**Wall finishing robot: product brief**

**Who and why**
- Interior contractors finish tall halls from scaffolds, with putty, paint and sanding dust overhead.
- They want a mobile robot that sprays putty and latex paint and sands dry putty.
- We build 60 a year. It is a mid-priced machine: cost matters, but less than a lost working day.

**What it must do**
- Sand walls up to 5.3 m above the floor, pressing with up to 150 N.
- Follow a wall sideways without turning round, and travel at 0.4 m/s or more.
- Carry 70 L of putty (1200 N), and deliver 2.5 L/min at a viscosity of 20 Pa s.
- Sand for 6 hours on a charge, at a mean draw of 1900 W.
- Recharge within 8 hours from a 230 V, 16 A socket.
- Climb 8° site ramps when folded for travel. It works on level floors.

**Getting it on site**
- Folded, with the sanding head on: no more than 2 m long, 1.25 m wide and 1.95 m high, for site doors and hoists.
- Mass without putty: 910 kg at most. The hoist takes 1000 kg with an operator and tools.

**What it must fit**
- Tool face to ISO 9409-1-50-4-M6, so that customers can mount their own spray guns.
- Outlets for a 1/2 inch paint hose and a 38 mm dust hose. Guns, and the hoses from these outlets along the arm, are accessories.

**Surroundings and safety**
- Fine dust, wet putty, rubble on the floor, people walking past.
- It must see people on all four sides. Stop buttons must cut every drive.
- Putty container and battery must come out without dismantling the machine.

**Design reasoning**

**Getting a pad to 5.3 m from something that fits a door**

The pad needs height, a steady push and a way back under 1.95 m. An arm alone would have to reach 3.5 m above its shoulder, and a 9 kg head at that radius already asks 310 N m. So I put a shorter arm on a lifting mast.

The arm has 945 mm from shoulder to elbow and 880 mm from elbow to wrist. Its shoulder axis J2 lies 1617 mm up when folded. With a wall 45 mm ahead of the chassis, the stretched arm puts the wrist 1802 mm above J2. The pad's upper edge is another 53 mm higher.

One lifting stage, grown to the full 1.95 m, would get the pad to about 4.7 m. Two, grown to the same 1.95 m, would reach 5.7 m and do the job, but leave nothing to spare under a lintel. I take three stages of 800 mm: J2 rises to 4017 mm and the pad's edge to 5.87 m, from a machine 1745 mm high. At 5.3 m it can then stand up to a metre off the wall. The price is a third set of guides and its play.

**The mast**

The stages are S355 rectangular tubes with 6 mm walls, standing one behind another on size 25 profile rails. Welding pulls the tubes out of true, so the rails lie on welded pads that are milled afterwards.

A ball screw would need about 80 mm for its flanged nut, and only some 43 mm is free beside the inner stages. A rack fits there. It lifts the first stage, and pairs of leaf chains over sheaves draw out the other two. The top therefore moves three times as fast as the rack, and its weight counts three times there. I estimate 5.2 kN at the rack. The drive gives 2.39 × 100 × 0.85 / 0.03 = 6.77 kN, rated as 6.7, and 50 mm/s at the rack makes 150 mm/s at the top. Even if one chain carried the whole 5.2 kN, its 22 kN would be four times enough.

Without its current limit the drive would peak at 13 kN, with 390 N m in the pinion shaft. Its key would then see 27.9 kN on 3 × 62 mm, or 150 MPa. That is why the key is 70 mm long. Held to 9 kN, the drive puts 104 MPa on it.

**Sidling along the wall**

Two driven wheels with castors would have to turn the chassis, whose diagonal is 1.88 m, at each change of direction. I use four wheels that are all driven and steered through ±180°.

The wheel motor sweeps a radius of 160 mm, so the steering motor hangs 192.5 mm from the steering axis. That leaves about 2 mm between them. A single pinion across that distance would need 58 teeth against the 96-tooth gear, a ratio of only 1.7. With an idler between, a 20-tooth pinion gives 4.8, and 1.27 × 40 × 4.8 × 0.82 = 200 N m. Scrubbing a standing tyre takes about 2890 N × 0.8 × 0.019 m = 44 N m.

On the 8° ramp, 1178 kg with putty needs 1.61 kN plus some 0.2 kN of rolling drag. Four drives of 85 N m on wheels of 150 mm radius push with 2.27 kN.

**The arm**

Six axes let the pad stay square to the wall while the elbow bends. The stretched arm loads J2 with an estimated 528 N m. A 120:1 reducer would hold 4.8 × 120 × 0.75 = 432 N m, so J2 gets 160:1 and 580 N m. Its brake holds 8 × 160 = 1280 N m.

- **J1** uses the same drive. With the arm swung out sideways, the pad's push asks at most 150 × 2.1 = 315 N m. Its bearing takes the arm's weight and the push as tilt, together about 600 N m, against 850.
- **J3:** some 20 kg taken at 1 m makes 196 N m. With the push on a forearm that points forward and down, it comes to about 255, against 275. That, and J2's 528 against 580, leave under a tenth on masses that I estimate, so both sums must be redone with weighed parts before release.
- **J4:** the head at 0.2 m and the push at 0.132 m make about 40 N m, against 50.
- **J5 and J6** each have the same drive as J4. The push passes through both their axes, and J6 also takes the sander's 12 N m.

The joint housings are sand-cast A356. At 60 robots a year a die would not pay, and sand gives a T-shaped body round one core; bores and faces have 3 mm of stock for machining. The links are drawn 6061 tube, bonded onto spigots and backed by screws. The upper one, 108 × 6 mm, sees about 15 MPa through its screw holes. Even a notch factor of 4 makes that only 60, against some 95 in fatigue, so stiffness sets its size. Caps are nylon, sintered from powder and painted.

In J1 to J3 a spring pin round each of eight radial screws carries the torque: 840 N m on a radius of 73 mm is 1.4 kN a pin. From the arm's base to the tool flange, cables run through the hollow joints, where nothing on site can catch them.

**Sanding and spraying**

The head floats over 20 mm on a force-controlled flange, since a tall mast cannot hold 150 N by position alone. With friction of 0.6 at a mean radius of 128 mm, the pad asks 11.5 N m. The bought spindle drive gives 12. A spun aluminium shroud with a brush ring keeps the dust in for the extractor; the hose from it to the outlet behind the arm's base is an accessory.

Thick putty can't be sucked far, so a feed pump in the barrel pushes it to the 20 MPa airless pump. At 3 L/min, 3.3 m of 12.7 mm hose loses 128 × 20 × 3.3 × 0.00005 / (π × 0.0127⁴) = 5.2 MPa. The paint hose, dust hose and arm cable rise with the mast in one energy chain, each in its own lane.

**Body, assembly and service**

The frame is two 10 mm steel plates with tubes between them, and the mast drops through it to keep the arm low. Cabinets are 1.5 mm sheet on 3 mm floors, laser-cut, bent and welded, which needs no tooling. Their doors have rubber seals against dust. Weldments are coated before any rubber or electronics go on.

The order is frame, wheel modules, mast, deck, cabinets, battery and barrel, arm, head. Battery and barrel slide out to the rear, once the rear wall is unscrewed. Two scanners on opposite corners each watch a side and an end. They and the stop buttons go straight to the safety controller, which stops every drive and opens the contactors.

**Check against the brief**

The second brake, a mast-down signal for the tilt stop and the aluminium body are not in the model that follows. They, the tilt stop's angle and the sums for J2 and J3 with weighed parts hold up its release.

- Height on the wall: met, 5.87 m at the pad's edge.
- Push of 150 N: to be tested. The head presses with it, but its spindle has only 4% of torque to spare, at a friction that I assume. Low down at full stretch, gravity and push together ask about 600 N m of J2, above its rating, so the robot must stand closer there; how close has to be worked out, and the controller must then refuse any longer reach.
- Sideways travel and speed: met, 0.5 m/s.
- Ramp: met with all four wheels on the ground.
- Putty: met, 70 L stands 18 mm below the lid, with the feed pump's tube in it. The pump is rated for 3 L/min; its flow with putty of 20 Pa s, and the spray pattern through a customer's hose and gun, are to be tested.
- Run time: to be tested. 51.2 V × 230 Ah / 1900 W would be 6.2 hours, but only from a new battery that is drained completely, which leaves nothing for ageing. So the battery has 280 Ah, of which 80% gives 51.2 × 280 × 0.8 / 1900 = 6.0 hours; that costs some 19 kg. It stands 310 mm high, 5 mm under its plug. To fit between the shelf over it and the roof, the barrel is 416 mm wide and only 550 mm high.
- Recharge: to be tested. 280 Ah at 40 A takes 7 hours. But some 150 W of controls stay on and leave the battery 37 A, which makes 7.6 hours, and the current falls off toward the end.
- Folded size: met, 1.72 × 1.12 × 1.75 m.
- Mass: **missed**. I add up 1056 kg, 16% over. Body, battery and mast casing make up nearly half of it, and the hoist rule can't be kept without lightening them. 146 kg must come off, plus the second brake's weight: frame and cabinets, some 270 kg in steel, have to be aluminium, which at equal thickness takes off 270 × (1 − 2.7 / 7.85) = 177 kg. Their stiffness, and their strength where welding softens them, have to be worked out, and they will cost more.
- Tool face, hose outlets, all-round view, removable battery and barrel: met by layout. The stop circuit is to be tested on each robot.
- Dust, wet putty and rubble: not shown. How well door seals, fan filters and the guides' wipers keep dust and putty out is to be tested. The wheel forks clear the floor by 150 − 80 = 70 mm; what rubble the unsprung wheels can cross has to be worked out.
- Cost: not costed.

Some risks I accept knowingly, but not the first and the last of these. The lift hangs on its motor brake, with no second catch. A spring-applied brake between mast and first stage must catch the load if motor brake, gearbox or pinion fails; its size and room have to be worked out. At the lift drive's peak, the pinion's first bearing would see 13.8 × 88 / 50 = 24 kN, more than its static rating of some 20 kN, so the servo drive's current limit holds the peak at 9 kN, which makes 9.6 × 88 / 50 = 17 kN. The first stage's guide blocks are only 116 mm apart, so 0.02 mm of give there becomes 0.7 mm at a pad 5.1 m up; sway is to be tested. The wheels have no springs, so on a rough floor one may lift and leave its load to the others. With the mast up the machine then rocks beside people, so besides the computer's own tilt sensor there is one with two channels on the control panel, wired straight to the safety controller. While the mast is up it must stop travel and raising well short of tipping, at an angle still to be worked out. Folded, the machine must still climb its 8°, so the safety controller has to know when the mast is down. Both limit switches go only to the lift's drive; a safe signal has to be worked out.

design.py (build123d, millimetres) builds the pieces and their assembly, and ends with product, the parts list, where each made piece names the folder of its shop programs. Part 1 of 7:

FILE: design.py
"""Wall spraying and sanding robot: four-wheel-steered chassis, three-stage mast, six-axis arm, sanding head."""

import math
from collections import defaultdict
from dataclasses import dataclass

from build123d import *


def polar(r, angle):
    return r * math.cos(math.radians(angle)), r * math.sin(math.radians(angle))


# ---------------------------------------------------------------- standard parts and fits
CLEARANCE = {3: 3.4, 4: 4.5, 5: 5.5, 6: 6.6, 8: 9, 10: 11, 12: 13.5}
PITCH = {3: 0.5, 4: 0.7, 5: 0.8, 6: 1, 8: 1.25, 10: 1.5, 12: 1.75}
FINE_PITCH = {12: 1}
HEAD_D = {3: 5.5, 4: 7, 5: 8.5, 6: 10, 8: 13, 10: 16, 12: 18}  # ISO 4762
KEY_AF = {3: 2.5, 4: 3, 5: 4, 6: 5, 8: 6, 10: 8, 12: 10}
COUNTERBORE = {3: 6.5, 4: 8, 5: 10, 6: 11, 8: 15, 10: 18}
CLINCH = {3: (4.2, 6.3, 1.5), 5: (6.4, 8.7, 2), 6: (8.7, 11, 4)}  # self-clinching nuts: hole, body, height
SUNK_HEAD = 2.24  # ISO 10642, times the thread
BEARINGS = {"6007": (35, 62, 14), "6205": (25, 52, 15), "3206": (30, 62, 23.8), "6804": (20, 32, 7), "6808": (40, 52, 7)}
SLIP, CENTRE, BOND, PRESS, SEAT = 0.06, 0.03, 0.08, 0.04, 0.01  # on the diameter: spigots, pilots that centre a gear, bonded seats, press fits, bearing seats
LEAD_IN, PROUD = 0.5, 0.3  # chamfer at a mouth; how far outside its face a hole starts
SKIN, SKIN_R = 1.5, 1.5  # cabinet sheet and its inside bend radius

# ---------------------------------------------------------------- frame and deck
LENGTH, WIDTH, CORNER_R = 1510, 1116, 30
BELLY_L, BELLY_W, BELLY_Z, PLATE_T = 1490, 1086, 400, 10
TUBE_H, TUBE_WALL, RIM_W, BEAM_W = 60, 3, 30, 40
TUBE_Z = BELLY_Z + PLATE_T
FRAME_Z = TUBE_Z + TUBE_H + PLATE_T
SIDE_RAIL_L, SIDE_RAIL_Y, END_RAIL_L, END_RAIL_X = 1332, 493, 888, 697
SIDE_RAIL_X, END_RAIL_Y = -24, SIDE_RAIL_Y - (RIM_W + END_RAIL_L) / 2  # the rails stop short of the two scanners, and meet at the other corners
SCANNER_NOTCH = (672, -446)  # where the top plate's rim is cut back over the front scanner
BEAM_Y, OUTRIGGER_X, CROSS_XS = 200, 430, (390, -210)
BEAM_L = 2 * END_RAIL_X - RIM_W
OUTRIGGER_L = SIDE_RAIL_Y - RIM_W / 2 - BEAM_Y - BEAM_W / 2
WAY_D, WAY_Z, TUBE_WAYS = 25, TUBE_Z + TUBE_H / 2, {"Long beam": (-165, 300), "Outrigger": (-90, 0, 90)}  # cable ways through the frame's tubes
BODY_X, BODY_Y, DECK_Z, DECK_T, SKIRT_T = 748, 523, 560, 3, 2
SPLIT_X = -12  # where the cabinets end and the deck begins
POST_D, POST_H = 20, DECK_Z - DECK_T - FRAME_Z
DECK_POSTS = [(x, side * y) for x, y in ((30, 480), (430, 200), (720, 250)) for side in (1, -1)]
WELL_GAP, WELL_Z, WELL_T = 16, 72, 2
SCANNER_AT, SCANNER_D, SCANNER_H, SCANNER_PITCH = (716, -513), 56, 56, 36  # outboard of both rails, so that it looks along a side and an end
BOX_X, BOX_L, BOX_Y, BOX_DEPTH, BOX_Z, BOX_T, BOX_BACK_T, BOX_EAR = 76, 262, 505, 260, 152, 2, 4, 24
BOX_H = BELLY_Z - SKIN - BOX_Z  # up to its lid
BOX_RIM = 20  # the front's edges are folded back along the sides
ENTRY, ENTRY_Y, ENTRY_RIM = (170, 70), 117, 4  # the cut-out in the lid for the cables' entry plate
BOX_DOOR_W, BOX_DOOR_H, BOX_HINGE_Z, LOCK_IN, LOCK_H = 200, 222, 60, 30, 14
GLAND_Z, GLAND_D = 53, 40  # from the box's bottom; M40

# ---------------------------------------------------------------- wheel modules
WHEEL_X, WHEEL_Y, WHEEL_D, WHEEL_W, RIM_D = 592, 382, 300, 76, 256
AXLE_Z = WHEEL_D / 2
CORNERS = {"front right": (1, -1, -20), "rear right": (-1, -1, -66), "front left": (1, 1, 114), "rear left": (-1, 1, 160)}  # signs, axle's bearing
NOSE_ANGLE = 58  # the steering motor lies this far off the length, toward the middle
STEER_M, GEAR_TEETH, IDLER_TEETH, PINION_TEETH, BACKLASH = 2.5, 96, 19, 20, 0.2
IDLER_U = STEER_M * (GEAR_TEETH + IDLER_TEETH) / 2
PINION_U = IDLER_U + STEER_M * (IDLER_TEETH + PINION_TEETH) / 2
STEER_PLATE_T, STEER_PLATE_R, STEER_PCD, CABLE_BORE = 15, 140, 170, 60
STEER_Z = BELLY_Z - STEER_PLATE_T
SLEW_BORE, SLEW_RACE, SLEW_D, SLEW_H, SLEW_PCDS, SLEW_SINK = 90, 150, 210, 25, (112, 187), 9  # crossed-roller ring RU148X
SLEW_GAP, SLEW_SPACER_D, SLEW_PILOT, SLEW_PILOT_H = 2, 140, 70, 8  # the spacer between it and the plate
SLEW_Z = STEER_Z - SLEW_GAP - SLEW_H
GEAR_H, GEAR_RECESS, GEAR_BORE, GEAR_WEB, GEAR_RELIEF = 28, 3, 128, 14, 165
GEAR_Z = SLEW_Z + GEAR_RECESS - GEAR_H
NOSE_FROM, NOSE_TO, NOSE_W, NOSE_Z, NOSE_FLOOR, NOSE_POCKET_W = 128, 243, 96, 323, 9, 64
IDLER_PIN, IDLER_BUSH = 16, 22
STEER_SHAFT, STEER_KEY, STEER_KEYWAY, STEER_PILOT, STEER_BOLTS, STEER_MOTOR, STEER_DRIVE_L = 14, 5, 9.3, 50, 70, 60, 183
GUARD_R, GUARD_T, GUARD_Z, GUARD_H, GUARD_SWEEP, GUARD_END = 131.5, 3, 327, 54, 123, 205
CHEEK_W, CHEEK_T, CHEEK_GAP, CHEEK_R, CHEEK_DROP, NOTCH_W, NOTCH_H = 160, 20, 90, 30, 80, 48, 15
CHEEK_PLUGS, CHEEK_TIE = (66, 12), 34  # plug welds beside the notch: from the middle, below the top; the hole for a cable tie under it
BRIDGE_H, BRIDGE_BOLTS = 25, (136, 56)
# Over the belly plate each wheel's cable lies in a coil, which winds and unwinds by half a turn each way; a post on the fork carries its inner end round
WHEEL_CABLE_D, COIL_R, COIL_TURNS, COIL_PITCH, COIL_Z, CABLE_POST_D, CABLE_POST_L = 9, 55, 3, 10, 440, 12, 77
DRIVE_BODY, DRIVE_FLANGE, DRIVE_PCD, DRIVE_MOTOR, DRIVE_END = 100, 134, 118, 80, 155
HUB_WEB = (-32, -17)  # along the axle from the wheel's middle
OUTPUT_D, OUTPUT_PCD, OUTPUT_BOLT, OUTPUT_BOLTS = 80, 63, 6, 12  # the drive's output flange, size 63 of ISO 9409-1; the screws' heads pass outside the stub axle's bearing
STUB_FLANGE_D, STUB_FLANGE_T = 78, 6  # it goes in through the cheek's bore
CAP_D, CAP_SPIGOT, CAP_T, STUB_BEARING_Z = 105, 80, 11, -67
CAP_SCREW_Z, CAP_SCREW_SINK = -57, 1.5  # the screw from the cheek's lower edge that keeps the cap
CAP_END_PLAY = 2  # outboard of the bearing's outer ring; it takes up the scatter of the welded fork's width

# ---------------------------------------------------------------- mast
MAST_X0, MAST_X1, MAST_Y, MAST_Z0, MAST_Z1 = -5, 345, 148, 85, 1360
FRONT_T, SIDE_T, REAR_T, MAST_FLOOR_T = 10, 5, 2, 3
MAST_WINDOW = (14, 910, 84, 116)  # y, z, width, height
FOOT_W, FOOT_T, FOOT_BOLT_OUT, FOOT_XS = 55, 15, 23, (30, 123, 217, 310)
STROKE, STAGE_DEPTH, STAGE_WALL, STAGE_Z0 = 800, 60, 6, 100
RAIL_W, RAIL_H, RAIL_PITCH, RAIL_TOP, GUIDE_H = 23, 22, 60, 1350, 40  # profile rail, size 25
BLOCK_W, BLOCK_L, BLOCK_HOLES, BLOCK_GAP, BLOCK_SINK = 48, 84, 35, 5.5, 6
# Rails and blocks lie on welded pads that are milled after welding: width, height of the seat; a groove's shoulders take the side load
RAIL_PAD, BLOCK_PAD, BLOCK_BAR, SHOULDER_H, ACCESS_D = (35, 6), (50, 4), (60, 4), 4, 11
STAGE_GAP = BLOCK_PAD[1] + GUIDE_H + RAIL_PAD[1]
# Below each rail a lug with a rubber buffer on both faces runs between two steel strikers on the stage before; the blocks meet nothing, and the rail runs on past them
STOP_L, STOP_H, STOP_PITCH, STOP_SINK, STOP_PAD, RAIL_OVER = 30, 44, 26, 26, (48, 16, 3), 10
STRIKER, STRIKER_GAP, STOP_WINDOW = (45, 15, 20), 7, (56, 42)  # width, thickness, height; below the lower block; the way for stage 1's lugs through the mast's front
LIMIT_D, LIMIT_L, LIMIT_GAP, LIMIT_ZS, FLAG_D = 12, 45, 2, (STAGE_Z0 + STROKE - 5, 1000), 24  # the lift's upper and lower limit switch, screwed in and locked from outside
SEAT_Z, SEAT_T, SEAT_X0 = 1410, 15, 0
GUSSET_T, GUSSET_L, GUSSET_H = 8, 215, 125
SHEAVE_D, SHEAVE_RIM, SHEAVE_W, SHEAVE_Z, CHAIN_D, SHEAVE_NOTCH = 96, 108, 16, 1240, 10, (72, 180)
AXLE_D, AXLE_COLLAR, AXLE_BOLT = 34.5, 41, 12
# Circlips keep each bearing on its axle (DIN 471) and in its sheave (DIN 472): the groove's diameter and width, the clip's free edge, thickness and gap
AXLE_CLIP, SHEAVE_CLIP, CLIP_LAND, SHEAVE_BOSS = (33, 1.6, 41, 1.5, 4), (65, 2.15, 54, 2, 14), 5, 74
CHAIN_R = (SHEAVE_D + CHAIN_D) / 2
CHAIN_OFF = STAGE_DEPTH / 2 + STAGE_GAP - CHAIN_R  # from the face that anchors the chain
ANCHOR_W, ANCHOR_H, ANCHOR_T, ANCHOR_PITCH, ANCHOR_SINK, ANCHOR_LOW, ANCHOR_HIGH = 16, 64, 40, 20, 26, 150, 1100
CHAIN_BOLT, CLEVIS_D, CLEVIS_H, CHAIN_SET, CHAIN_THREAD, CHAIN_TAP = 10, 14, 25, 13, 30, 25  # the clevis stands so far off its anchor, and is screwed in or out to share the load
WALL_ANCHOR_YS, WALL_ANCHOR_ZS = (-15, 38), (1016, 1043, 1071)
LIFT_M, LIFT_TEETH, ROOT_R, LIFT_X, LIFT_Z = 3, 20, 1.3, 105, 1208
RACK_W, RACK_H, RACK_TEETH, RACK_OVER, RACK_Y, CARRIER_T, CARRIER_TOP = 28, 29, 96, 5, -112, 8, 1215
RACK_X = LIFT_X + LIFT_M * LIFT_TEETH / 2
RACK_L = RACK_TEETH * math.pi * LIFT_M
RACK_Z0 = LIFT_Z + RACK_OVER * math.pi * LIFT_M - RACK_L + math.pi * LIFT_M / 2
RACK_HOLES = [60 + 130 * k for k in range(7)]
LIFT_PLATE, LIFT_PLATE_T = (20, 195, 1085, 1395), 20  # x from, to; z from, to
LIFT_PLATE_BOLTS = [(x, z) for x in (42, 173) for z in (1105, 1305)]
PILLOW_W, PILLOW_L, PILLOW_PILOT, PILLOW_BOLTS, PILLOW_LIP = 110, 58, 76, 86, 4
PILLOW_WAIST, PILLOW_PINS = (72, 5), (86, 20, 19)  # height and depth of its sides' recess; the small holes over and under it: apart, along, middle
LIFT_DRIVE_W, LIFT_MOTOR_Y, LIFT_MOTOR_END = 90, -375, 912
LIFT_SHAFT, LIFT_KEY, LIFT_KEY_H, LIFT_KEY_L, LIFT_KEYWAY = 28, 8, 7, 70, 4  # DIN 6885; 104 MPa on its flank at the drive's limited peak, 150 without the limit
HOOD_X0, HOOD_X1, HOOD_Y1, HOOD_Z0, HOOD_Z1, HOOD_T, HOOD_CUT = 215, 397, 13, 1005, 1412, 6, (105, 110)
HOOD_SCREWS = [(x, z) for x in (296, 324) for z in (1298, 1346)]  # under the pump's foot; the hood comes off for the screws of the blocks behind it
PUMP_Y, PUMP_Z = -235, 1348
PUMP_BOLTS = [(x, PUMP_Z + z) for x in (275, 365) for z in (-50, 50)]
PUMP_SIDE_Y, PUMP_PLUG_Z, PRIME_Z, PRIME_X, RETURN_D = -192, 1325, 1360, 170, 16  # behind the filter: the plug, and the valve for the return hose
HOSE_BOX, HOSE_BOX_T, HOSE_Z, HOSE_D = (15, 65, -130, 30, 105), 2, 1440, 38  # x from, to; y from, to; height
HARNESS_Y, HARNESS_Z, HARNESS_WAY_D, GRIP_THREAD, GRIP_L = -56, 1476, 24, 20, 24
# The lines to the arm hang side by side in an energy chain behind the mast, from a post on the mast to a hanger on the arm's seat
LANES = {"dust": (-112, 32), "arm": (-78, 12), "paint": (-50, 21)}  # x, diameter; the paint hose has a bore of 1/2 inch
TRACK_X, TRACK, TRACK_ROOM, TRACK_PITCH, TRACK_BAR, TRACK_END = -84, (118, 50), (100, 38), 55.5, 20, 25  # the chain: outside, inside, a link, a cross bar, an end bracket
TRACK_LINKS, TRACK_STRAIGHT = 47, 19  # all, and those under the hanger that never bend
LOOP_R, KNEE_Z, FIXED_Y, FIXED_Z, HANGER_T, POST_FOOT = 100, 215, -85, 1440, 6, 90  # the bight's centre rises 1200 from KNEE_Z, and stays 25 below the fixed end
MOVING_Y, MOVING_Z = FIXED_Y + 2 * LOOP_R, round(TRACK_LINKS * TRACK_PITCH - math.pi * LOOP_R - FIXED_Z + 2 * KNEE_Z)
CLAMP_XS, CLAMP_T, CLAMP_H, CLAMP_GRIP, CLAMP_SINK = (TRACK_X - 51, TRACK_X + 51), TRACK[1] / 2, 24, 0.6, 6
TURN_R, TURN_COLLAR, PAINT_STUB, PAINT_THREAD, PAINT_BEND = 18, 3, 16, 22, 75  # rigid elbows turn the hoses at the fixed end
TROUGH_X, TROUGH_YS, TROUGH_ZS, TROUGH_T = -148, (-124, MAST_Y), (75, 498), 1
TROUGH_CUT_X, TROUGH_SLANT = MAST_X0 - WELL_GAP - 2, 80  # its floor rises to the right, round the bight
COVER_ZS, COVER_FLANGE, COVER_BOLT_ZS = (TROUGH_ZS[1] + 2, 1485), 22, (600, 950, 1300)  # the guard that goes on from the trough, 70 past the bight's highest place
DUST_STUB, DUST_STUB_L = 27, 30  # the barb inside the hose box
DUCT_X, DUCT_W, DUCT_Z0, DUCT_LINK, DUCT_LINKS = -75, 70, 675, 33, 23

# ---------------------------------------------------------------- cabinets
CABINET_L, CABINET_D, CABINET_TOP, FLOOR_T = BODY_X + SPLIT_X, 280, 1538, 3
CABINET_X, CABINET_H = (SPLIT_X - BODY_X) / 2, CABINET_TOP - FRAME_Z
DOOR_H, DOOR_Z, DOOR_GAP, DOOR_DEPTH, HINGE_Z = 980, 519, 4, 15, 397
DOORS = {"Wide door": (-338, 318), "Narrow door": (322, -290)}  # hinged edge from the cabinet's middle, width
SEAL_T, SEAL_W, SEAL_LIP, SEAL_HEEL = 4.7, 8, 1.5, 1.5  # a hollow rubber strip round each door; the opening's edge squeezes it by a seventh
PIN_OUT, PIN_IN, NECK_R, HINGE_PITCH, DOOR_SWING = 16, 8, 45, 25, 110  # the pin lies beyond the door's edge and behind its face
LATCH_IN, HANDLE_L, HANDLE_W, LATCH_SLOT, LATCH_UP = 52, 125, 40, (22, 80), 24
VENT, VENT_T, VENT_HOLE, VENT_BOLTS, VENT_Y, VENT_ZS = 125, 8, 100, 112, 160, (170, 917)
MAT, MAT_T, MAT_Z = 94, 10, -7  # the filter behind the louvres
POCKET_Y, POCKET_W, POCKET_DEPTH, BUTTON_HOLE, BUTTON_ZS = 67, 54, 22, 22.3, (28, -38)
FLOOR_BOLTS = [(x, y) for x in (-335, 335) for y in (30, 250)]
LOW_WAY, HIGH_WAY, BAY_WAY_X, BAY_WAY_D, NICHE_WAY_D, SHOULDER_WAY_D, FEED_WAY_D = 112, 960, 128, 50, 60, 22, 30  # cable ways through the back
FLOOR_WAYS = [(x, 143) for x in (-190, 190)]
PARTITION_X, PARTITION_WAYS = 5, ((70, 250), (60, 900))  # shuts the extractor off from the left cabinet's electrics; y, z
COWL_AT, COWL_D, COWL_H = (235, 150), 76, 30  # the extractor's exhaust on the left roof
PANEL_W, PANEL_H, PANEL_T, PANEL_XS, PANEL_Z, PANEL_OFF = 270, 740, 6, (-179, 177), DOOR_Z, 15
PANEL_BOLTS = [(x, z) for x in (-122, 122) for z in (-358, 0, 358)]
BAY_Y, BAY_TOP, SHOULDER_X, NICHE_Y, NICHE_X = BODY_Y - CABINET_D, 1528, -20, 200, -225
BAY_POST, BAY_POST_T, BAY_BOLT_ZS = 30, 4, (-465, -155, 155, 465)  # from half its height
BATTERY, BATTERY_X, TERMINAL_YS, TERMINAL_D, TERMINAL_H = (500, 380, 310), -495, (72, 42), 28, 24
# The battery's own leads end in a plug, which is pulled toward the rear out of a socket under the shelf: the socket's mouth; a half's length, width, height
SOCKET_AT, SOCKET, SOCKET_LAP, POLE_PITCH, MAIN_D, MAIN_WAY_X = (-574, -80, 812), (108, 70, 33), 32, 35, 16, -24
SHELF_XS, SHELF_W, SHELF_H, SHELF_T, SHELF_EAR, SHELF_BOLT_XS = (-200, 245), 400, 370, 3, 30, (-165, 30, 225)
SHELF_WINDOW, SHELF_WEB_T, SHELF_WEB_Z = (300, 180, 130), 2, 15  # in each leg: length, height, middle; the web across its front starts over the battery's studs
BARREL_D, BARREL_H, BARREL_T, BARREL_FOOT, LID_T = 416, 550, 1.5, 400, 2  # 70 L stand 18 below the lid, with the feed pump's tube in them
HATCH_AT, HATCH_D, NECK_D, DRAIN_D, DRAIN_Z = (-560, 30), 220, 226, 32, 20  # the filling neck under the roof's hatch, and the drain
FEED_AT, FEED_TUBE, FEED_FLANGE, FEED_PCD, FEED_OUT = (-400, -120), 54, 100, 84, 35  # the feed pump on the lid
SPILL_Y, SPILL_D, RETURN_AT, RETURN_HEADING, RETURN_H = 62, 18, (-455, -178), -10, 52  # where the feed pump's relief valve and the pump's return hose empty into the barrel
SLIDE_T, STUD_NECK, STUD_HEAD = 3, 10, 20  # battery and barrel slide in from the rear, with the slots in their feet under two studs
BEACON_AT, ANTENNA_AT = (-45, -465), ((-62, -335), (-272, 45))


@dataclass(frozen=True)
class Stage:
    """One moving tube of the mast."""
    number: int
    width: float
    top: float
    rail_y: float
    block_zs: tuple
    chain_y: float

    @property
    def x(self):
        return MAST_X1 - FRONT_T - self.number * (STAGE_GAP + STAGE_DEPTH) + STAGE_DEPTH / 2

    @property
    def rail_z(self):
        return self.block_zs[1] - BLOCK_L / 2 - STROKE - RAIL_OVER

    @property
    def stop_z(self):
        return self.block_zs[1] - BLOCK_L / 2 - STRIKER_GAP - STRIKER[1] - STROKE - STOP_PAD[2] - STOP_L / 2

    @property
    def rail_holes(self):
        return [20 + RAIL_PITCH * k for k in range(int((RAIL_TOP - self.rail_z - 30) // RAIL_PITCH) + 1)]


STAGES = (Stage(1, 240, MAST_Z1, 90, (1298, 1182), 10), Stage(2, 190, MAST_Z1, 61, (1298, 1022), 27), Stage(3, 200, SEAT_Z - SEAT_T, 61, (1298, 1022), 0))


# ---------------------------------------------------------------- arm
@dataclass(frozen=True)
class Core:
    """What joints of one shaft size share: bearings, brake, encoders, board."""
    name: str
    bearing: str
    shaft_bore: float
    collar: float
    tube: float
    tube_bore: float
    pilot: float
    brake: float
    brake_h: float
    brake_pcd: float
    board: float
    post_pcd: float
    standoff: float
    top_standoff: float
    bolt: int
    seal: tuple  # between rotor shaft and wire tube: outside, width
    counter_plate: float  # the brake's own, of steel
    spline: tuple  # on the brake's hub: root, tip

    shaft = property(lambda c: BEARINGS[c.bearing][0])
    flat = property(lambda c: 0.46 * c.shaft)  # from the axis
    head_bore = property(lambda c: c.brake_pcd - COUNTERBORE[c.bolt] - 1)
    output_ring = property(lambda c: c.tube + 10)
    disc_room = property(lambda c: c.brake_pcd - 2 * c.bolt + 1)


@dataclass(frozen=True)
class Size:
    """One size of arm joint. z runs inward from the barrel's output face. All but the outside is."""
    name: str
    barrel: float
    wall: float
    length: float  # to the middle of the cap's top
    port_z: float
    seam: float
    crown: float  # the cap's edge radius
    bore: float
    hub: float
    spigot: float
    seal_h: float
    race: float
    bearing_h: float
    gear_h: float
    cup: float
    flange_t: float
    bolt: int
    bolt_pcd: float
    hub_bolt: int
    hub_pcd: float
    link_bolt: int
    stator: float
    rotor: float
    stator_h: float
    can: float
    shield_bolt: int
    core: Core
    race_bore: float = 0  # where the flexspline's long cup passes through the output bearing
    hub_dowel: float = 0  # dowels carry the torque of the large sizes, beside the screws' friction
    dowel_pcd: float = 0

    bearing_z = property(lambda s: s.seal_h + 3)
    gear_z = property(lambda s: s.bearing_z + s.bearing_h)
    can_z = property(lambda s: s.gear_z + s.gear_h)
    shoulder_z = property(lambda s: s.can_z + s.flange_t)
    web_z = property(lambda s: s.shoulder_z + 2 * s.bolt)
    stator_z = property(lambda s: s.can_z + 13)
    shield_z = property(lambda s: s.stator_z + s.stator_h + 3)
    brake_z = property(lambda s: s.shield_z + 11)
    encoder_z = property(lambda s: s.brake_z + s.core.brake_h)
    board_z = property(lambda s: s.brake_z + s.core.standoff)
    shield_pcd = property(lambda s: (s.can + s.stator) / 2)
    hub_floor = property(lambda s: s.bearing_z - 2)
    cup_z = property(lambda s: s.hub_floor + 3 if s.race_bore else s.gear_z - 2)
    gear_sink = property(lambda s: s.bolt + (3 if s.race_bore else 1))
    dish = property(lambda s: s.link_bolt / 2 + 1 - s.spigot / 2)


LARGE = Core("Large", "6808", 28, 46, 25, 22, 34, 76, 22, 66, 116, 91, 42, 8, 4, (32, 4), 2, (44, 46))
SMALL = Core("Small", "6804", 14, 24, 12, 11, 22, 46, 13, 39, 74, 54, 28, 6, 3, (16, 3), 1.5, (23, 25))
SHOULDER = Size("Shoulder", 176, 6, 207, 90, 167, 20, 160, 146, 20, 6, 132, 24, 30, 102, 10, 6, 146, 10, 54, 6, 114, 70, 42, 128, 4, LARGE, 106, 8, 61)
ELBOW = Size("Elbow", 156, 6, 176, 77, 135, 20, 142, 128, 20, 6, 112, 20, 24, 82, 9, 5, 126, 8, 48, 6, 85, 56, 30, 100, 4, LARGE, 86, 6, 54)
WRIST = Size("Wrist", 92, 4.5, 131, 66, 105, 11, 82, 70, 14, 5, 56, 13, 17, 52, 6, 3, 73, 5, 34, 4, 50, 31, 20, 62, 3, SMALL)
BOARD_HOLE = {3: 3.2, 4: 4.3}
GEAR_DOWEL, DOWEL_L, DOWEL_IN = 6, 30, 11  # through the motor can's flange, so far into the circular spline and on into the housing
DOWEL_GRIP = 0.03  # can and hub are reamed so much smaller, and hold the dowels
DOWEL_ROOM = 0.2  # the reducer's pin holes are so much larger; retaining compound fills the room, so that every dowel bears where it stands
# Round each link screw of J1 to J3 a spring pin ISO 13337 crosses from port to hub, and takes the shear: outside, bore, length, and how much of it lies in the hub
SHEAR_PIN, SHEAR_BORE, SHEAR_L, SHEAR_IN = 8, 6.5, 12, 6.5
DISC_T, SPLINE_TEETH, SPLINE_PLAY, BRAKE_HUB_H = 5, 12, 0.1, 9  # a brake's lined disc slides on its splined hub
# Where the sockets lie on a joint's board; all but the two inlets hang under it
SOCKETS = {"Large": {"motor": (-3, 46), "onward": (49, 0), "brake": polar(49, 225), "encoders": (0, -49), "inlet": (0, -42), "CAN in": (37.5, 6), "CAN out": polar(49, -22)},
           "Small": {"motor": (-2, 28.5), "onward": (30, 0), "brake": polar(30, 225), "encoders": (-2, -30), "inlet": (0, -23), "CAN in": (24, 3.5), "CAN out": polar(30, 25)}}
SLANT, CAP_SLANT, LINK_GAP, CAP_GAP, GASKET_T, CAP_WALL, CAP_SEAT, CAP_LIP, BOARD_T, ENCODER_H, AIR_GAP = 15, 7, 1, 2, 3, 3, 4, 4, 1.6, 12, 0.5
LEAD_NOTCH, LEAD_ANGLE = {"Large": 16, "Small": 10}, 210  # in the end shield, for the motor's leads: a third of a turn from their socket, so that they are long enough to lift the board
ARM_PLUG, ARM_PINS, PLUG_FOAM_T = (28, 40), 7, 20  # each half of the in-line connector between J2 and J3, its pins' radius, and the foam ring that holds it in the elbow's spigot
# A bridge over the brake leads the heat of a large board's transistors down into the end shield, through a soft pad: length, y from, y to, height, span
HEAT_BRIDGE, HEAT_BOLTS, HEAT_PAD = (96, 14, 34, 40, 72), [(x, 20) for x in (-41.5, 41.5)], (32, 20, 2.5)


@dataclass(frozen=True)
class Port:
    """The side branch of a housing: it takes the next joint's hub in its bore, or has a spigot that a tube is bonded onto."""
    size: Size
    neck: float
    collar: float
    reach: float  # from the barrel's axis to its face
    bore: float
    depth: float
    blend: float  # the fillet where it meets the barrel
    tube: bool = False


UPPER_TUBE, UPPER_WALL, FORE_TUBE, FORE_WALL, TUBE_PLAY = 108, 6, 84, 5, 0.3
ROOT_H, ROOT_OVER = 5, 8  # the bead that a tube butts against
HOUSINGS = {"Turret housing": Port(SHOULDER, 166, 166, 115, SHOULDER.hub, SHOULDER.spigot, 5), "Shoulder housing": Port(SHOULDER, 136, 148, 112, 76, 80, 6, True),
            "Elbow housing": Port(ELBOW, 128, 128, 104, 76, 80, 10, True), "Wrist housing": Port(WRIST, 86, 86, 65, WRIST.hub, WRIST.spigot, 6)}
ARM_X, BASE_H, BASE_D, BASE_PCD, BASE_FOOT, BASE_NECK, FLUTE_D = 200, 116, 256, 220, 16, 20, 28
BASE_WINDOW = (74, 62, 73)  # width, height, middle above the seat
UPPER_ARM, FOREARM, UPPER_DROP, FORE_RISE = 945, 880, 71.6, 79.6
KNUCKLE_OFF, KNUCKLE_NECK, KNUCKLE_REACH, KNUCKLE_DEPTH, KNUCKLE_WAY, KNUCKLE_BLEND, KNUCKLE_RELIEF = 67, 112, 94, 70, 56, 8, 21
SLEEVE_RING, SLEEVE_IN = 4, 60
UPPER_TUBE_L = UPPER_ARM - sum(HOUSINGS[h].reach + ROOT_H for h in ("Shoulder housing", "Elbow housing"))
FORE_TUBE_L = FOREARM - KNUCKLE_REACH - ROOT_H - HOUSINGS["Wrist housing"].reach - SLEEVE_RING
UPPER_SPIGOT, FORE_SPIGOT = UPPER_TUBE - 2 * UPPER_WALL - TUBE_PLAY, FORE_TUBE - 2 * FORE_WALL - TUBE_PLAY  # the play is the bond line

# ---------------------------------------------------------------- sanding head; z runs outward from the last barrel's face
FLANGE_D, FLANGE_Z, FLANGE_PCD, FLANGE_RECESS = 88, 27, 50, 31.5  # ISO 9409-1-50-4-M6
FLOAT_W, FLOAT_CASE, FLOAT_STROKE, FLOAT_PLATE, FLOAT_BOLTS = 90, 40, 20, 8, 64
MOUNT_Z, MOUNT_T, MOUNT_W = FLANGE_Z + FLOAT_CASE + FLOAT_STROKE + FLOAT_PLATE, 6, 116
SANDER_W, SANDER_L, SANDER_TOP, SANDER_SHAFT, SANDER_KEY, SANDER_KEYWAY, SANDER_BOLTS, SANDER_RIBS = 80, 80, 205, 20, 6, 12.8, 62, 5
SHROUD_Z = MOUNT_Z + MOUNT_T + SANDER_L
SHROUD_D, SHROUD_H, SHROUD_T, SHROUD_R, SHROUD_BORE, BRUSH_H, BRUSH_PCD = 428, 36, 3, 9, 52, 24, 398
PAD_D, PAD_HUB, PAD_HUB_H, PAD_PCD, CARRIER_SHEET, FOAM_T, ABRASIVE_T, DUST_R = 370, 80, 32, 60, 3, 20, 1, 130


# ================================================================ sketches and features
# A hole's place is a Location on the face that it enters, with z pointing out of the metal: the same as its screw's.
HOLES = []  # (kind, place, size, depth) of every hole in the piece that was built last
ABOVE, BELOW = (Align.CENTER, Align.CENTER, Align.MIN), (Align.CENTER, Align.CENTER, Align.MAX)
UP, DOWN, FLIP = (0, 0, 1), (0, 0, -1), Rot(180, 0, 0)


def facing(at, way):
    return Plane(origin=at, z_dir=way).location


def on_top(points, z):
    return [Pos(x, y, z) for x, y in points]


def under(points, z):
    return [Pos(x, y, z) * FLIP for x, y in points]


def ring(pcd, count, start=0):
    return [polar(pcd / 2, start + 360 * k / count) for k in range(count)]


def grid(across, along, x=0, y=0):
    return [(x + i * across / 2, y + j * along / 2) for i in (-1, 1) for j in (-1, 1)]


def radial(d, z, count, start=0):
    """Places round a cylinder about Z, looking outward."""
    return [Rot(0, 0, start + 360 * k / count) * Pos(d / 2, 0, z) * Rot(0, 90, 0) for k in range(count)]


def deeper(places, depth):
    return [place * Pos(0, 0, -depth) for place in places]


def within(frame, places):
    return [frame * place for place in places]


def bored(places, d, depth, kind="drill"):
    with Locations(*deeper(places, -PROUD)):
        Cylinder(d / 2, depth + PROUD, align=BELOW, mode=Mode.SUBTRACT)
        if kind == "bore":
            Cone(d / 2 - PROUD, d / 2 + LEAD_IN + PROUD, LEAD_IN + 2 * PROUD, align=BELOW, mode=Mode.SUBTRACT)
    HOLES.extend((kind, place, d, depth) for place in places)


def tapped(places, m, depth):
    bored(places, m, depth, "tap")


def cleared(places, m, depth):
    bored(places, CLEARANCE[m], depth)


def counterbored(places, m, depth, head):
    cleared(places, m, depth)
    bored(places, COUNTERBORE[m], head, "counterbore")


def countersunk(places, m, depth, sink=0.2, hole=0):
    bored(places, hole or CLEARANCE[m], depth)
    d = SUNK_HEAD * m + 2 * sink
    with Locations(*deeper(places, -PROUD)):
        Cone(0, d / 2 + PROUD, d / 2 + PROUD, align=BELOW, mode=Mode.SUBTRACT)
    HOLES.extend(("countersink", place, d, 0) for place in places)


def outline(points, radii=0, plane=Plane.XY):
    """A polygon; radii rounds all of its corners, or {index: radius} some."""
    with BuildSketch() as sketch:
        Polygon(*points, align=None)
        for index, r in (radii if isinstance(radii, dict) else dict.fromkeys(range(len(points)), radii)).items():
            if r:
                fillet(sketch.vertices().sort_by_distance((*points[index], 0))[0], r)
    face = sketch.face()
    return plane * (face if face.normal_at().Z > 0 else -face)


def turned(*points, lead=LEAD_IN, radii=None):
    """Half the section of a round piece from (diameter, z) points; square outside corners get their lead-in."""
    corners = [Vector(d / 2, z) for d, z in points]
    sense = sum(a.cross(b).Z for a, b in zip(corners, corners[1:] + corners[:1]))
    result, rounds = [], {}
    for k, here in enumerate(corners):
        back, ahead = corners[k - 1] - here, corners[(k + 1) % len(corners)] - here
        if radii and k in radii:
            rounds[len(result)] = radii[k]
        elif lead and here.X > 0 and abs(back.dot(ahead)) < 1e-6 and ahead.cross(back).Z * sense > 0 and min(back.length, ahead.length) > 2.5 * lead:
            result += [here + back.normalized() * lead, here + ahead.normalized() * lead]
            continue
        result.append(here)
    return outline([(p.X, p.Y) for p in result], rounds, Plane.XZ)


def annulus(bore, d, z0, z1):
    return turned((bore, z0), (d, z0), (d, z1), (bore, z1), lead=0)


def led_bore(d, h):
    """A turned bore from z = 0, with a lead-in at each end."""
    revolve(turned((0, 0), (d + 2 * LEAD_IN, 0), (d, LEAD_IN), (d, h - LEAD_IN), (d + 2 * LEAD_IN, h), (0, h), lead=0), Axis.Z, mode=Mode.SUBTRACT)


def rounded(w, h, r=0, x=0, y=0, plane=Plane.XY):
    return outline([(x - w / 2, y - h / 2), (x + w / 2, y - h / 2), (x + w / 2, y + h / 2), (x - w / 2, y + h / 2)], r, plane)


def octagon(across, cut, plane=Plane.XY):
    a, b = across / 2, across / 2 - cut
    return outline([(a, -b), (a, b), (b, a), (-b, a), (-a, b), (-a, -b), (-b, -a), (b, -a)], 0, plane)


def block(xs, ys, zs, mode=Mode.ADD):
    with Locations((min(xs), min(ys), min(zs))):
        Box(*(abs(b - a) for a, b in (xs, ys, zs)), align=(Align.MIN,) * 3, mode=mode)


def stub(place, d, length, mode=Mode.ADD):
    with Locations(place):
        Cylinder(d / 2, length, align=ABOVE, mode=mode)


def strip(start, heading, moves, t, plane=Plane.XY):
    """The edge view of bent sheet along its middle line. A move is a length, or (degrees to the left, radius)."""
    here, sides = Vector(*start), ([], [])
    left = lambda angle, r: Vector(*polar(r, angle + 90))
    for move in moves:
        if isinstance(move, tuple):
            angle, r = move[0], math.copysign(move[1], move[0])
            centre = here + left(heading, r)
            for edges, off in zip(sides, (t / 2, -t / 2)):
                edges.append(Edge.make_three_point_arc(*(centre - left(heading + angle * f, r - off) for f in (0, 0.5, 1))))
            heading += angle
            here = centre - left(heading, r)
        else:
            there = here + Vector(*polar(move, heading))
            for edges, off in zip(sides, (t / 2, -t / 2)):
                edges.append(Edge.make_line(here + left(heading, off), there + left(heading, off)))
            here = there
    ends = [Edge.make_line(sides[0][k] @ f, sides[1][k] @ f) for k, f in ((0, 0), (-1, 1))]
    face = Face(Wire(sides[0] + sides[1] + ends))
    return plane * (face if face.normal_at().Z > 0 else -face)


def folded(points, t, r, plane=Plane.XY):
    """The same for square bends of inside radius r, through the corners of the middle line."""
    legs = [Vector(*b) - Vector(*a) for a, b in zip(points, points[1:])]
    moves = []
    for k, leg in enumerate(legs):
        moves.append(leg.length - (r + t / 2) * ((k > 0) + (k < len(legs) - 1)))
        if k < len(legs) - 1:
            moves.append((math.copysign(90, leg.cross(legs[k + 1]).Z), r + t / 2))
    return strip(points[0], math.degrees(math.atan2(legs[0].Y, legs[0].X)), moves, t, plane)


def tray(w, h, depth, t, r):
    """A sheet tray on z = 0 with four flanges standing up; its corners are relieved."""
    for span, width, plane in ((w, h, Plane.XZ), (h, w, Plane.YZ)):
        edge = (span - t) / 2
        extrude(folded([(-edge, depth), (-edge, t / 2), (edge, t / 2), (edge, depth)], t, r, plane), width / 2 - t - r - 0.5, both=True)


def involute(module, teeth, z=0, root=0):
    """A spur gear's outline, 20 degrees, with a tooth on +X; root rounds the corners at the teeth's feet."""
    pitch_r, pressure = module * teeth / 2, math.radians(20)
    base_r, tip_r, root_r = pitch_r * math.cos(pressure), pitch_r + module, pitch_r - 1.25 * module
    inv = lambda a: math.tan(a) - a
    half = lambda r: math.degrees((math.pi * module - BACKLASH) / 4 / pitch_r + inv(pressure) - inv(math.acos(min(base_r / r, 1))))
    low = max(base_r, root_r)
    edges = []
    for k in range(teeth):
        at = lambda r, side, n=k: (*polar(r, 360 * n / teeth + side * half(r)), z)
        for side in (-1, 1):
            edges.append(Edge.make_spline([at(low + (tip_r - low) * f, side) for f in (0, 0.1, 0.35, 0.65, 1)]))
            if root_r < low:
                edges.append(Edge.make_line(at(root_r, side), at(low, side)))
        edges.append(Edge.make_three_point_arc(at(tip_r, -1), at(tip_r, 0), at(tip_r, 1)))
        edges.append(Edge.make_three_point_arc(at(root_r, 1), (*polar(root_r, 360 * (k + 0.5) / teeth), z), at(root_r, -1, k + 1)))
    face = Face(Wire(edges))
    if root:
        face = face.fillet_2d(root, [v for v in face.vertices() if math.hypot(v.X, v.Y) < root_r + 0.01])
    return face if face.normal_at().Z > 0 else -face


def tip_d(module, teeth):
    return module * (teeth + 2)


# ================================================================ standard parts
def make_screw(m, length):
    with BuildPart() as screw:
        revolve(outline([(0, -length), (0.4 * m, -length), (m / 2, 0.1 * m - length), (m / 2, 0), (HEAD_D[m] / 2, 0), (HEAD_D[m] / 2, m), (0, m)], 0, Plane.XZ), Axis.Z)
        with BuildSketch(Plane.XY.offset(m)):
            RegularPolygon(KEY_AF[m] / 2, 6, major_radius=False)
        extrude(amount=-0.55 * m, mode=Mode.SUBTRACT)
    return screw.part


def make_sunk_screw(m, length):
    head = SUNK_HEAD * m / 2
    with BuildPart() as screw:
        revolve(outline([(0, -length), (0.4 * m, -length), (m / 2, 0.1 * m - length), (m / 2, m / 2 - head), (head, 0), (0, 0)], 0, Plane.XZ), Axis.Z)
        with BuildSketch():
            RegularPolygon(m / 3, 6, major_radius=False)
        extrude(amount=-0.4 * m, mode=Mode.SUBTRACT)
    return screw.part


def make_ring(bore, d, h):
    with BuildPart() as piece:
        revolve(annulus(bore, d, 0, h), Axis.Z)
    return piece.part


def make_bearing(number, part):
    bore, d, h = BEARINGS[number]
    race = bore + 0.32 * (d - bore)
    return make_ring(*{"inner": (bore, race), "outer": (race, d), "whole": (bore, d)}[part], h)


def make_nut(m, across, h):
    with BuildPart() as nut:
        with BuildSketch():
            RegularPolygon(across / 2, 6, major_radius=False)
            Circle(m / 2, mode=Mode.SUBTRACT)
        extrude(amount=h)
    return nut.part


def make_clinch_nut(m):
    hole, d, h = CLINCH[m]
    with BuildPart() as nut:
        revolve(turned((m, -0.9), (hole, -0.9), (hole, 0), (d, 0), (d, h), (m, h), lead=0), Axis.Z)
    return nut.part


def make_bush(d, wall, membrane=False):
    """A rubber grommet: its collar bears on z = 0, its lip springs out behind the wall. A membrane seals round each cable that pierces it; those holes are left out."""
    inside = [(d - 2.5, 1.5), (d - 2.5, 0.8), (0, 0.8), (0, 0), (d - 2.5, 0)] if membrane else [(d - 2.5, 1.5)]
    with BuildPart() as bush:
        revolve(turned((d - 2.5, -wall - 3), (d - 0.5, -wall - 3), (d + 1.2, -wall), (d, -wall), (d, 0), (d + 4, 0), (d + 4, 1.5), *inside, lead=0), Axis.Z)
    return bush.part


def make_pin(d, length):
    with BuildPart() as pin:
        revolve(turned((0, 0), (d, 0), (d, length), (0, length), lead=d / 10), Axis.Z)
    return pin.part


def make_plate(w, h, t, r=0):
    with BuildPart() as plate:
        extrude(rounded(w, h, r), t)
    return plate.part


# ================================================================ frame and deck
MODULES = {name: Pos(sx * WHEEL_X, sy * WHEEL_Y) * Rot(0, 0, math.degrees(math.atan2(-sy * polar(1, NOSE_ANGLE)[1], -sx * polar(1, NOSE_ANGLE)[0])))
           for name, (sx, sy, _) in CORNERS.items()}
MODULE_BOLTS = [place for module in MODULES.values() for place in within(module, on_top(ring(STEER_PCD, 6, 30), TUBE_Z))]
SCANNERS = [Rot(0, 0, turn) * Pos(*SCANNER_AT, TUBE_Z) * Rot(0, 0, 50) for turn in (0, 180)]
SCANNER_BOLTS = under([(-SCANNER_PITCH / 2, 0), (SCANNER_PITCH / 2, 0)], -PLATE_T)
BOXES = [Pos(BOX_X, 0, BOX_Z) * Rot(0, 0, turn) * Pos(0, -BOX_Y) for turn in (0, 180)]
BOX_MID = (SKIN + BOX_DEPTH - BOX_BACK_T) / 2
BOX_BOLTS = under(grid(BOX_L + BOX_EAR, 150, 0, BOX_MID), BOX_H - BOX_T)
CABINETS = [Pos(CABINET_X, 0, FRAME_Z) * Rot(0, 0, turn) * Pos(0, -BODY_Y) for turn in (0, 180)]
FOOT_BOLTS = [(x, side * (MAST_Y + FOOT_BOLT_OUT)) for x in FOOT_XS for side in (1, -1)]
BATTERY_BOLTS, BATTERY_STUDS = ([(BATTERY_X + end * (BATTERY[0] - 25) / 2, y) for y in (-130, 130)] for end in (-1, 1))
SHELF_BOLTS = [(BATTERY_X + x, side * (SHELF_W + SHELF_EAR) / 2) for x in SHELF_BOLT_XS for side in (1, -1)]
SHAFT_X0 = -170  # the mast's shaft reaches back to here, for the energy chain


def mast_shaft(gap):
    block((SHAFT_X0, MAST_X1 + gap), (-MAST_Y - gap, MAST_Y + gap), (0, DECK_Z), Mode.SUBTRACT)


def make_top_plate():
    with BuildPart() as plate:
        x, y, (notch_x, notch_y) = LENGTH / 2, WIDTH / 2, SCANNER_NOTCH
        rim = [(BODY_X, -BODY_Y), (BODY_X, notch_y), (x, notch_y), (x, y), (-x, y), (-x, -y), (notch_x, -y), (notch_x, -BODY_Y)]
        extrude(outline(rim, dict.fromkeys((0, 3, 4, 5), CORNER_R), Plane.XY.offset(FRAME_Z)), -PLATE_T)
        mast_shaft(3)
        # lightening windows
        windows = [(320, 230, x, y) for x, y in grid(470, 704)] + [(260, 350, 545, 0), (390, 350, -480, 0)]
        windows += [(220, 242, x, y) for x, y in grid(1140, 712)]
        for w, h, x, y in windows:
            extrude(rounded(w, h, 20, x, y), FRAME_Z, mode=Mode.SUBTRACT)
        tapped(on_top(FOOT_BOLTS, FRAME_Z), 10, PLATE_T)
        tapped([place for cabinet in CABINETS for place in within(cabinet, on_top(FLOOR_BOLTS, 0))], 8, PLATE_T)
        tapped(on_top(BATTERY_BOLTS + SHELF_BOLTS, FRAME_Z), 8, PLATE_T)
        tapped(on_top(BATTERY_STUDS, FRAME_Z), 6, PLATE_T)
    return plate.part


def make_belly_plate():
    with BuildPart() as plate:
        extrude(rounded(BELLY_L, BELLY_W, CORNER_R, plane=Plane.XY.offset(BELLY_Z)), PLATE_T)
        mast_shaft(3)
        # lightening windows and cable ways
        for w, h, x, y in [(260, 350, 545, 0), (440, 350, -455, 0)] + [(w, h, x, side * y) for w, h, x, y in ((290, 245, -255, 350), (160, 245, 325, 350), (230, 200, BOX_X, 365)) for side in (1, -1)]:
            extrude(rounded(w, h, 20, x, y), TUBE_Z, mode=Mode.SUBTRACT)
        bored([module * Pos(0, 0, TUBE_Z) for module in MODULES.values()], CABLE_BORE, PLATE_T)
        cleared(MODULE_BOLTS, 10, PLATE_T)
        cleared([place for scanner in SCANNERS for place in within(scanner, SCANNER_BOLTS)], 5, PLATE_T)
        tapped([place for box in BOXES for place in within(box, deeper(BOX_BOLTS, BOX_T + SKIN))], 6, PLATE_T)
    return plate.part

def make_frame_tube(length, width, ways=()):
    """Along X about its middle, with cable ways across it."""
    with BuildPart() as tube:
        extrude(rounded(width, TUBE_H, 2 * TUBE_WALL, plane=Plane.YZ), length / 2, both=True)
        extrude(rounded(width - 2 * TUBE_WALL, TUBE_H - 2 * TUBE_WALL, TUBE_WALL, plane=Plane.YZ), length / 2, both=True, mode=Mode.SUBTRACT)
        if ways:
            bored([facing((x, width / 2, 0), (0, 1, 0)) for x in ways], WAY_D, width)
    return tube.part


def make_well_half():
    x, y = (MAST_X1 - MAST_X0) / 2 + WELL_GAP - WELL_T / 2, MAST_Y + WELL_GAP - WELL_T / 2
    with BuildPart() as well:
        extrude(folded([(-x, 0), (-x, -y), (x, -y), (x, 0)], WELL_T, WELL_T), BELLY_Z - WELL_Z)
    return well.part


def make_deck_top():
    with BuildPart() as deck:
        extrude(outline([(SPLIT_X, -BODY_Y), (BODY_X, -BODY_Y), (BODY_X, BODY_Y), (SPLIT_X, BODY_Y)], {1: CORNER_R, 2: CORNER_R}, Plane.XY.offset(DECK_Z)), -DECK_T)
        mast_shaft(2)
        countersunk(on_top(DECK_POSTS, DECK_Z), 4, DECK_T, 0)
    return deck.part


def make_deck_skirt():
    x, y = BODY_X - SKIRT_T / 2, BODY_Y - SKIRT_T / 2
    with BuildPart() as skirt:
        extrude(folded([(SPLIT_X, -y), (x, -y), (x, y), (SPLIT_X, y)], SKIRT_T, CORNER_R - SKIRT_T), POST_H)
    return skirt.part


def make_deck_post():
    with BuildPart() as post:
        Cylinder(POST_D / 2, POST_H, align=ABOVE)
        tapped([Pos(0, 0, POST_H)], 4, 16)
    return post.part


def make_scanner():
    with BuildPart() as scanner:
        revolve(turned((0, 0), (SCANNER_D, 0), (SCANNER_D, 8), (40, 8), (48, 50), (SCANNER_D - 2, 50), (SCANNER_D - 2, SCANNER_H), (0, SCANNER_H)), Axis.Z)
        tapped(deeper(SCANNER_BOLTS, PLATE_T), 5, 8)
    return scanner.part


# ================================================================ underslung boxes; origin at the bottom of the front, y inward
BOX_DOOR = Pos(-BOX_DOOR_W / 2, 0, BOX_H / 2)
BOX_GLANDS = [facing((side * BOX_L / 2, BOX_MID, GLAND_Z), (side, 0, 0)) for side in (1, -1)]
TWIN_DRIVE = (80, 150, 90)
BOX_DRIVES = [Pos(x, BOX_DEPTH - BOX_BACK_T, BOX_H / 2) * Rot(90, 0, 0) for x in (-46, 46)]


def make_box_half():
    """Ear, side and half the floor; two are butt welded."""
    x, top = (BOX_L - BOX_T) / 2, BOX_H - BOX_T / 2
    with BuildPart() as shell:
        extrude(folded([(0, BOX_T / 2), (x, BOX_T / 2), (x, top), (BOX_L / 2 + BOX_EAR, top)], BOX_T, BOX_T, Plane.XZ.offset(-SKIN)), SKIN + BOX_BACK_T - BOX_DEPTH)
        cleared(BOX_BOLTS[2:], 6, BOX_T)
        bored(BOX_GLANDS[:1], GLAND_D + 0.5, BOX_T)
    return shell.part


def make_box_front():
    x, y = BOX_L / 2 + SKIN_R + SKIN / 2, SKIN / 2
    with BuildPart() as front:
        extrude(folded([(-x, BOX_RIM), (-x, y), (x, y), (x, BOX_RIM)], SKIN, SKIN_R, Plane.XY.offset(5)), BOX_H - 10)
        extrude(rounded(BOX_L, BOX_H, 4, 0, BOX_H / 2, Plane.XZ), -SKIN)
        extrude(rounded(BOX_DOOR_W + 2 * DOOR_GAP, BOX_DOOR_H + 2 * DOOR_GAP, 2, 0, BOX_H / 2, Plane.XZ), -SKIN, mode=Mode.SUBTRACT)
    return front.part


def make_box_back():
    with BuildPart() as back:
        extrude(rounded(BOX_L, BOX_H, 4, 0, BOX_H / 2, Plane.XZ.offset(-BOX_DEPTH)), BOX_BACK_T)
        tapped([place for drive in BOX_DRIVES for place in within(drive, on_top(ears(TWIN_DRIVE), 0))], 4, BOX_BACK_T)
    return back.part


def make_box_lid():
    """Bedded in sealant on the box's rim, and clamped between its ears and the belly plate."""
    top = Plane.XY.offset(BOX_H + SKIN)
    with BuildPart() as lid:
        extrude(rounded(BOX_L + 2 * BOX_EAR, BOX_DEPTH, 2, 0, BOX_DEPTH / 2, top), -SKIN)
        extrude(rounded(*ENTRY, 10, 0, ENTRY_Y, top), -SKIN, mode=Mode.SUBTRACT)
        cleared(deeper(BOX_BOLTS, BOX_T), 6, SKIN)
    return lid.part


def make_entry_plate():
    """Its rim bears on z = 0 and its lip springs out under the lid. The membrane seals round each cable that pierces it; those holes are left out."""
    grown = lambda by, z: rounded(ENTRY[0] + 2 * by, ENTRY[1] + 2 * by, 10 + by, plane=Plane.XY.offset(z))
    with BuildPart() as plate:
        extrude(grown(ENTRY_RIM, 0), 1.5)
        extrude(grown(0, 0), -SKIN)
        loft([grown(0.6, -SKIN), grown(-0.25, -SKIN - 3)])
        extrude(grown(-1.25, 0), -SKIN - 3, mode=Mode.SUBTRACT)
        extrude(grown(-1.25, 0.8), 1, mode=Mode.SUBTRACT)
    return plate.part


def make_gland():
    """M40 conduit gland, blanked off; its thread points to -z."""
    with BuildPart() as gland:
        revolve(turned((0, -12), (GLAND_D, -12), (GLAND_D, 0), (54, 0), (54, 30), (46, 30), (46, 66), (42, 72), (28, 72), (28, -9), (0, -9)), Axis.Z)
        for z, h in ((22, 12), (44, 22)):
            with BuildSketch(Plane.XY.offset(z)):
                RegularPolygon(27.5 - z / 22, 6, major_radius=False)
                Circle(14, mode=Mode.SUBTRACT)
            extrude(amount=h)
    return gland.part


# ================================================================ wheel modules; X points to the steering motor, or along the axle
NOSE_BOLTS = [(u, side * (NOSE_W / 2 - 8)) for u in (150, 232) for side in (1, -1)]
STEER_DRIVE_BOLTS = ring(STEER_BOLTS, 4, 45)
GUARD_BOLTS = [facing((GUARD_END - 12, side * (NOSE_W / 2 + GUARD_T), GUARD_Z + z), (0, side, 0)) for side in (1, -1) for z in (15, GUARD_H - 15)]
AXLE = Pos(0, 0, AXLE_Z) * Rot(0, 90, 0) * Rot(0, 0, 90)  # z along the axle toward the motor, y up
CHEEK_OUT, CHEEK_TOP = CHEEK_GAP / 2 + CHEEK_T, GEAR_Z - AXLE_Z
CAP_CHEEK, CAP_SCREW = Rot(0, 180, 0) * Pos(0, 0, CHEEK_GAP / 2), facing((0, -CHEEK_DROP, CAP_SCREW_Z), (0, -1, 0))
STEER_PINION_Z = GEAR_Z + 1
STEER_SHAFT_L = STEER_PINION_Z + GEAR_H - 1 - NOSE_Z


def make_steering_plate():
    corners = [polar(STEER_PLATE_R / math.cos(math.radians(22.5)), 22.5 + 45 * k) for k in range(1, 7)]
    nose = [(NOSE_TO, -NOSE_W / 2), (NOSE_TO, NOSE_W / 2)]
    with BuildPart() as plate:
        extrude(outline(corners + nose, 6, Plane.XY.offset(STEER_Z)), STEER_PLATE_T)
        bored([Pos(0, 0, BELLY_Z)], SLEW_PILOT, STEER_PLATE_T, "bore")
        tapped(on_top(ring(STEER_PCD, 6, 30), BELLY_Z), 10, STEER_PLATE_T)
        tapped(on_top(ring(SLEW_PCDS[0], 6), BELLY_Z), 8, STEER_PLATE_T)
        tapped(on_top(NOSE_BOLTS, BELLY_Z), 6, STEER_PLATE_T)
        bored([Pos(IDLER_U, 0, BELLY_Z)], IDLER_PIN + 0.05, STEER_PLATE_T, "ream")
    return plate.part


def make_slew_spacer():
    """Centres the slewing ring on the plate, and lifts its turning ring clear."""
    top, low, high = STEER_Z - SLEW_GAP, SLEW_BORE - CENTRE, SLEW_PILOT - CENTRE
    with BuildPart() as spacer:
        revolve(turned((CABLE_BORE, top - SLEW_PILOT_H), (low, top - SLEW_PILOT_H), (low, top), (SLEW_SPACER_D, top), (SLEW_SPACER_D, STEER_Z), (high, STEER_Z),
                       (high, STEER_Z + SLEW_PILOT_H), (CABLE_BORE, STEER_Z + SLEW_PILOT_H)), Axis.Z)
        cleared(under(ring(SLEW_PCDS[0], 6), top), 8, SLEW_GAP)
    return spacer.part


def make_slew_inner():
    with BuildPart() as inner:
        revolve(annulus(SLEW_BORE, SLEW_RACE, SLEW_Z, SLEW_Z + SLEW_H), Axis.Z)
        counterbored(under(ring(SLEW_PCDS[0], 12), SLEW_Z), 8, SLEW_H, SLEW_SINK)
    return inner.part


def make_slew_outer():
    with BuildPart() as outer:
        revolve(annulus(SLEW_RACE, SLEW_D - SLIP, SLEW_Z, SLEW_Z + SLEW_H), Axis.Z)
        counterbored(on_top(ring(SLEW_PCDS[1], 12), SLEW_Z + SLEW_H), 8, SLEW_H, SLEW_SINK)
    return outer.part


def make_steering_gear(teeth=True):
    d, floor = tip_d(STEER_M, GEAR_TEETH), GEAR_H - GEAR_RECESS
    with BuildPart() as gear:
        if teeth:
            extrude(involute(STEER_M, GEAR_TEETH), GEAR_H)
        else:
            Cylinder(d / 2, GEAR_H, align=ABOVE)
        bore = [(GEAR_BORE + 2, 0), (GEAR_BORE, 1), (GEAR_BORE, GEAR_WEB - 1), (GEAR_BORE + 2, GEAR_WEB)]
        revolve(turned((0, 0), *bore, (GEAR_RELIEF, GEAR_WEB), (GEAR_RELIEF, floor), (SLEW_D, floor), (SLEW_D, GEAR_H - LEAD_IN), (SLEW_D + 2 * LEAD_IN, GEAR_H), (0, GEAR_H), lead=0),
                Axis.Z, mode=Mode.SUBTRACT)
        tapped(on_top(ring(SLEW_PCDS[1], 6, 30), floor), 8, floor)
        tapped(under(grid(*BRIDGE_BOLTS[::-1]), 0), 10, GEAR_WEB)
    return gear.part
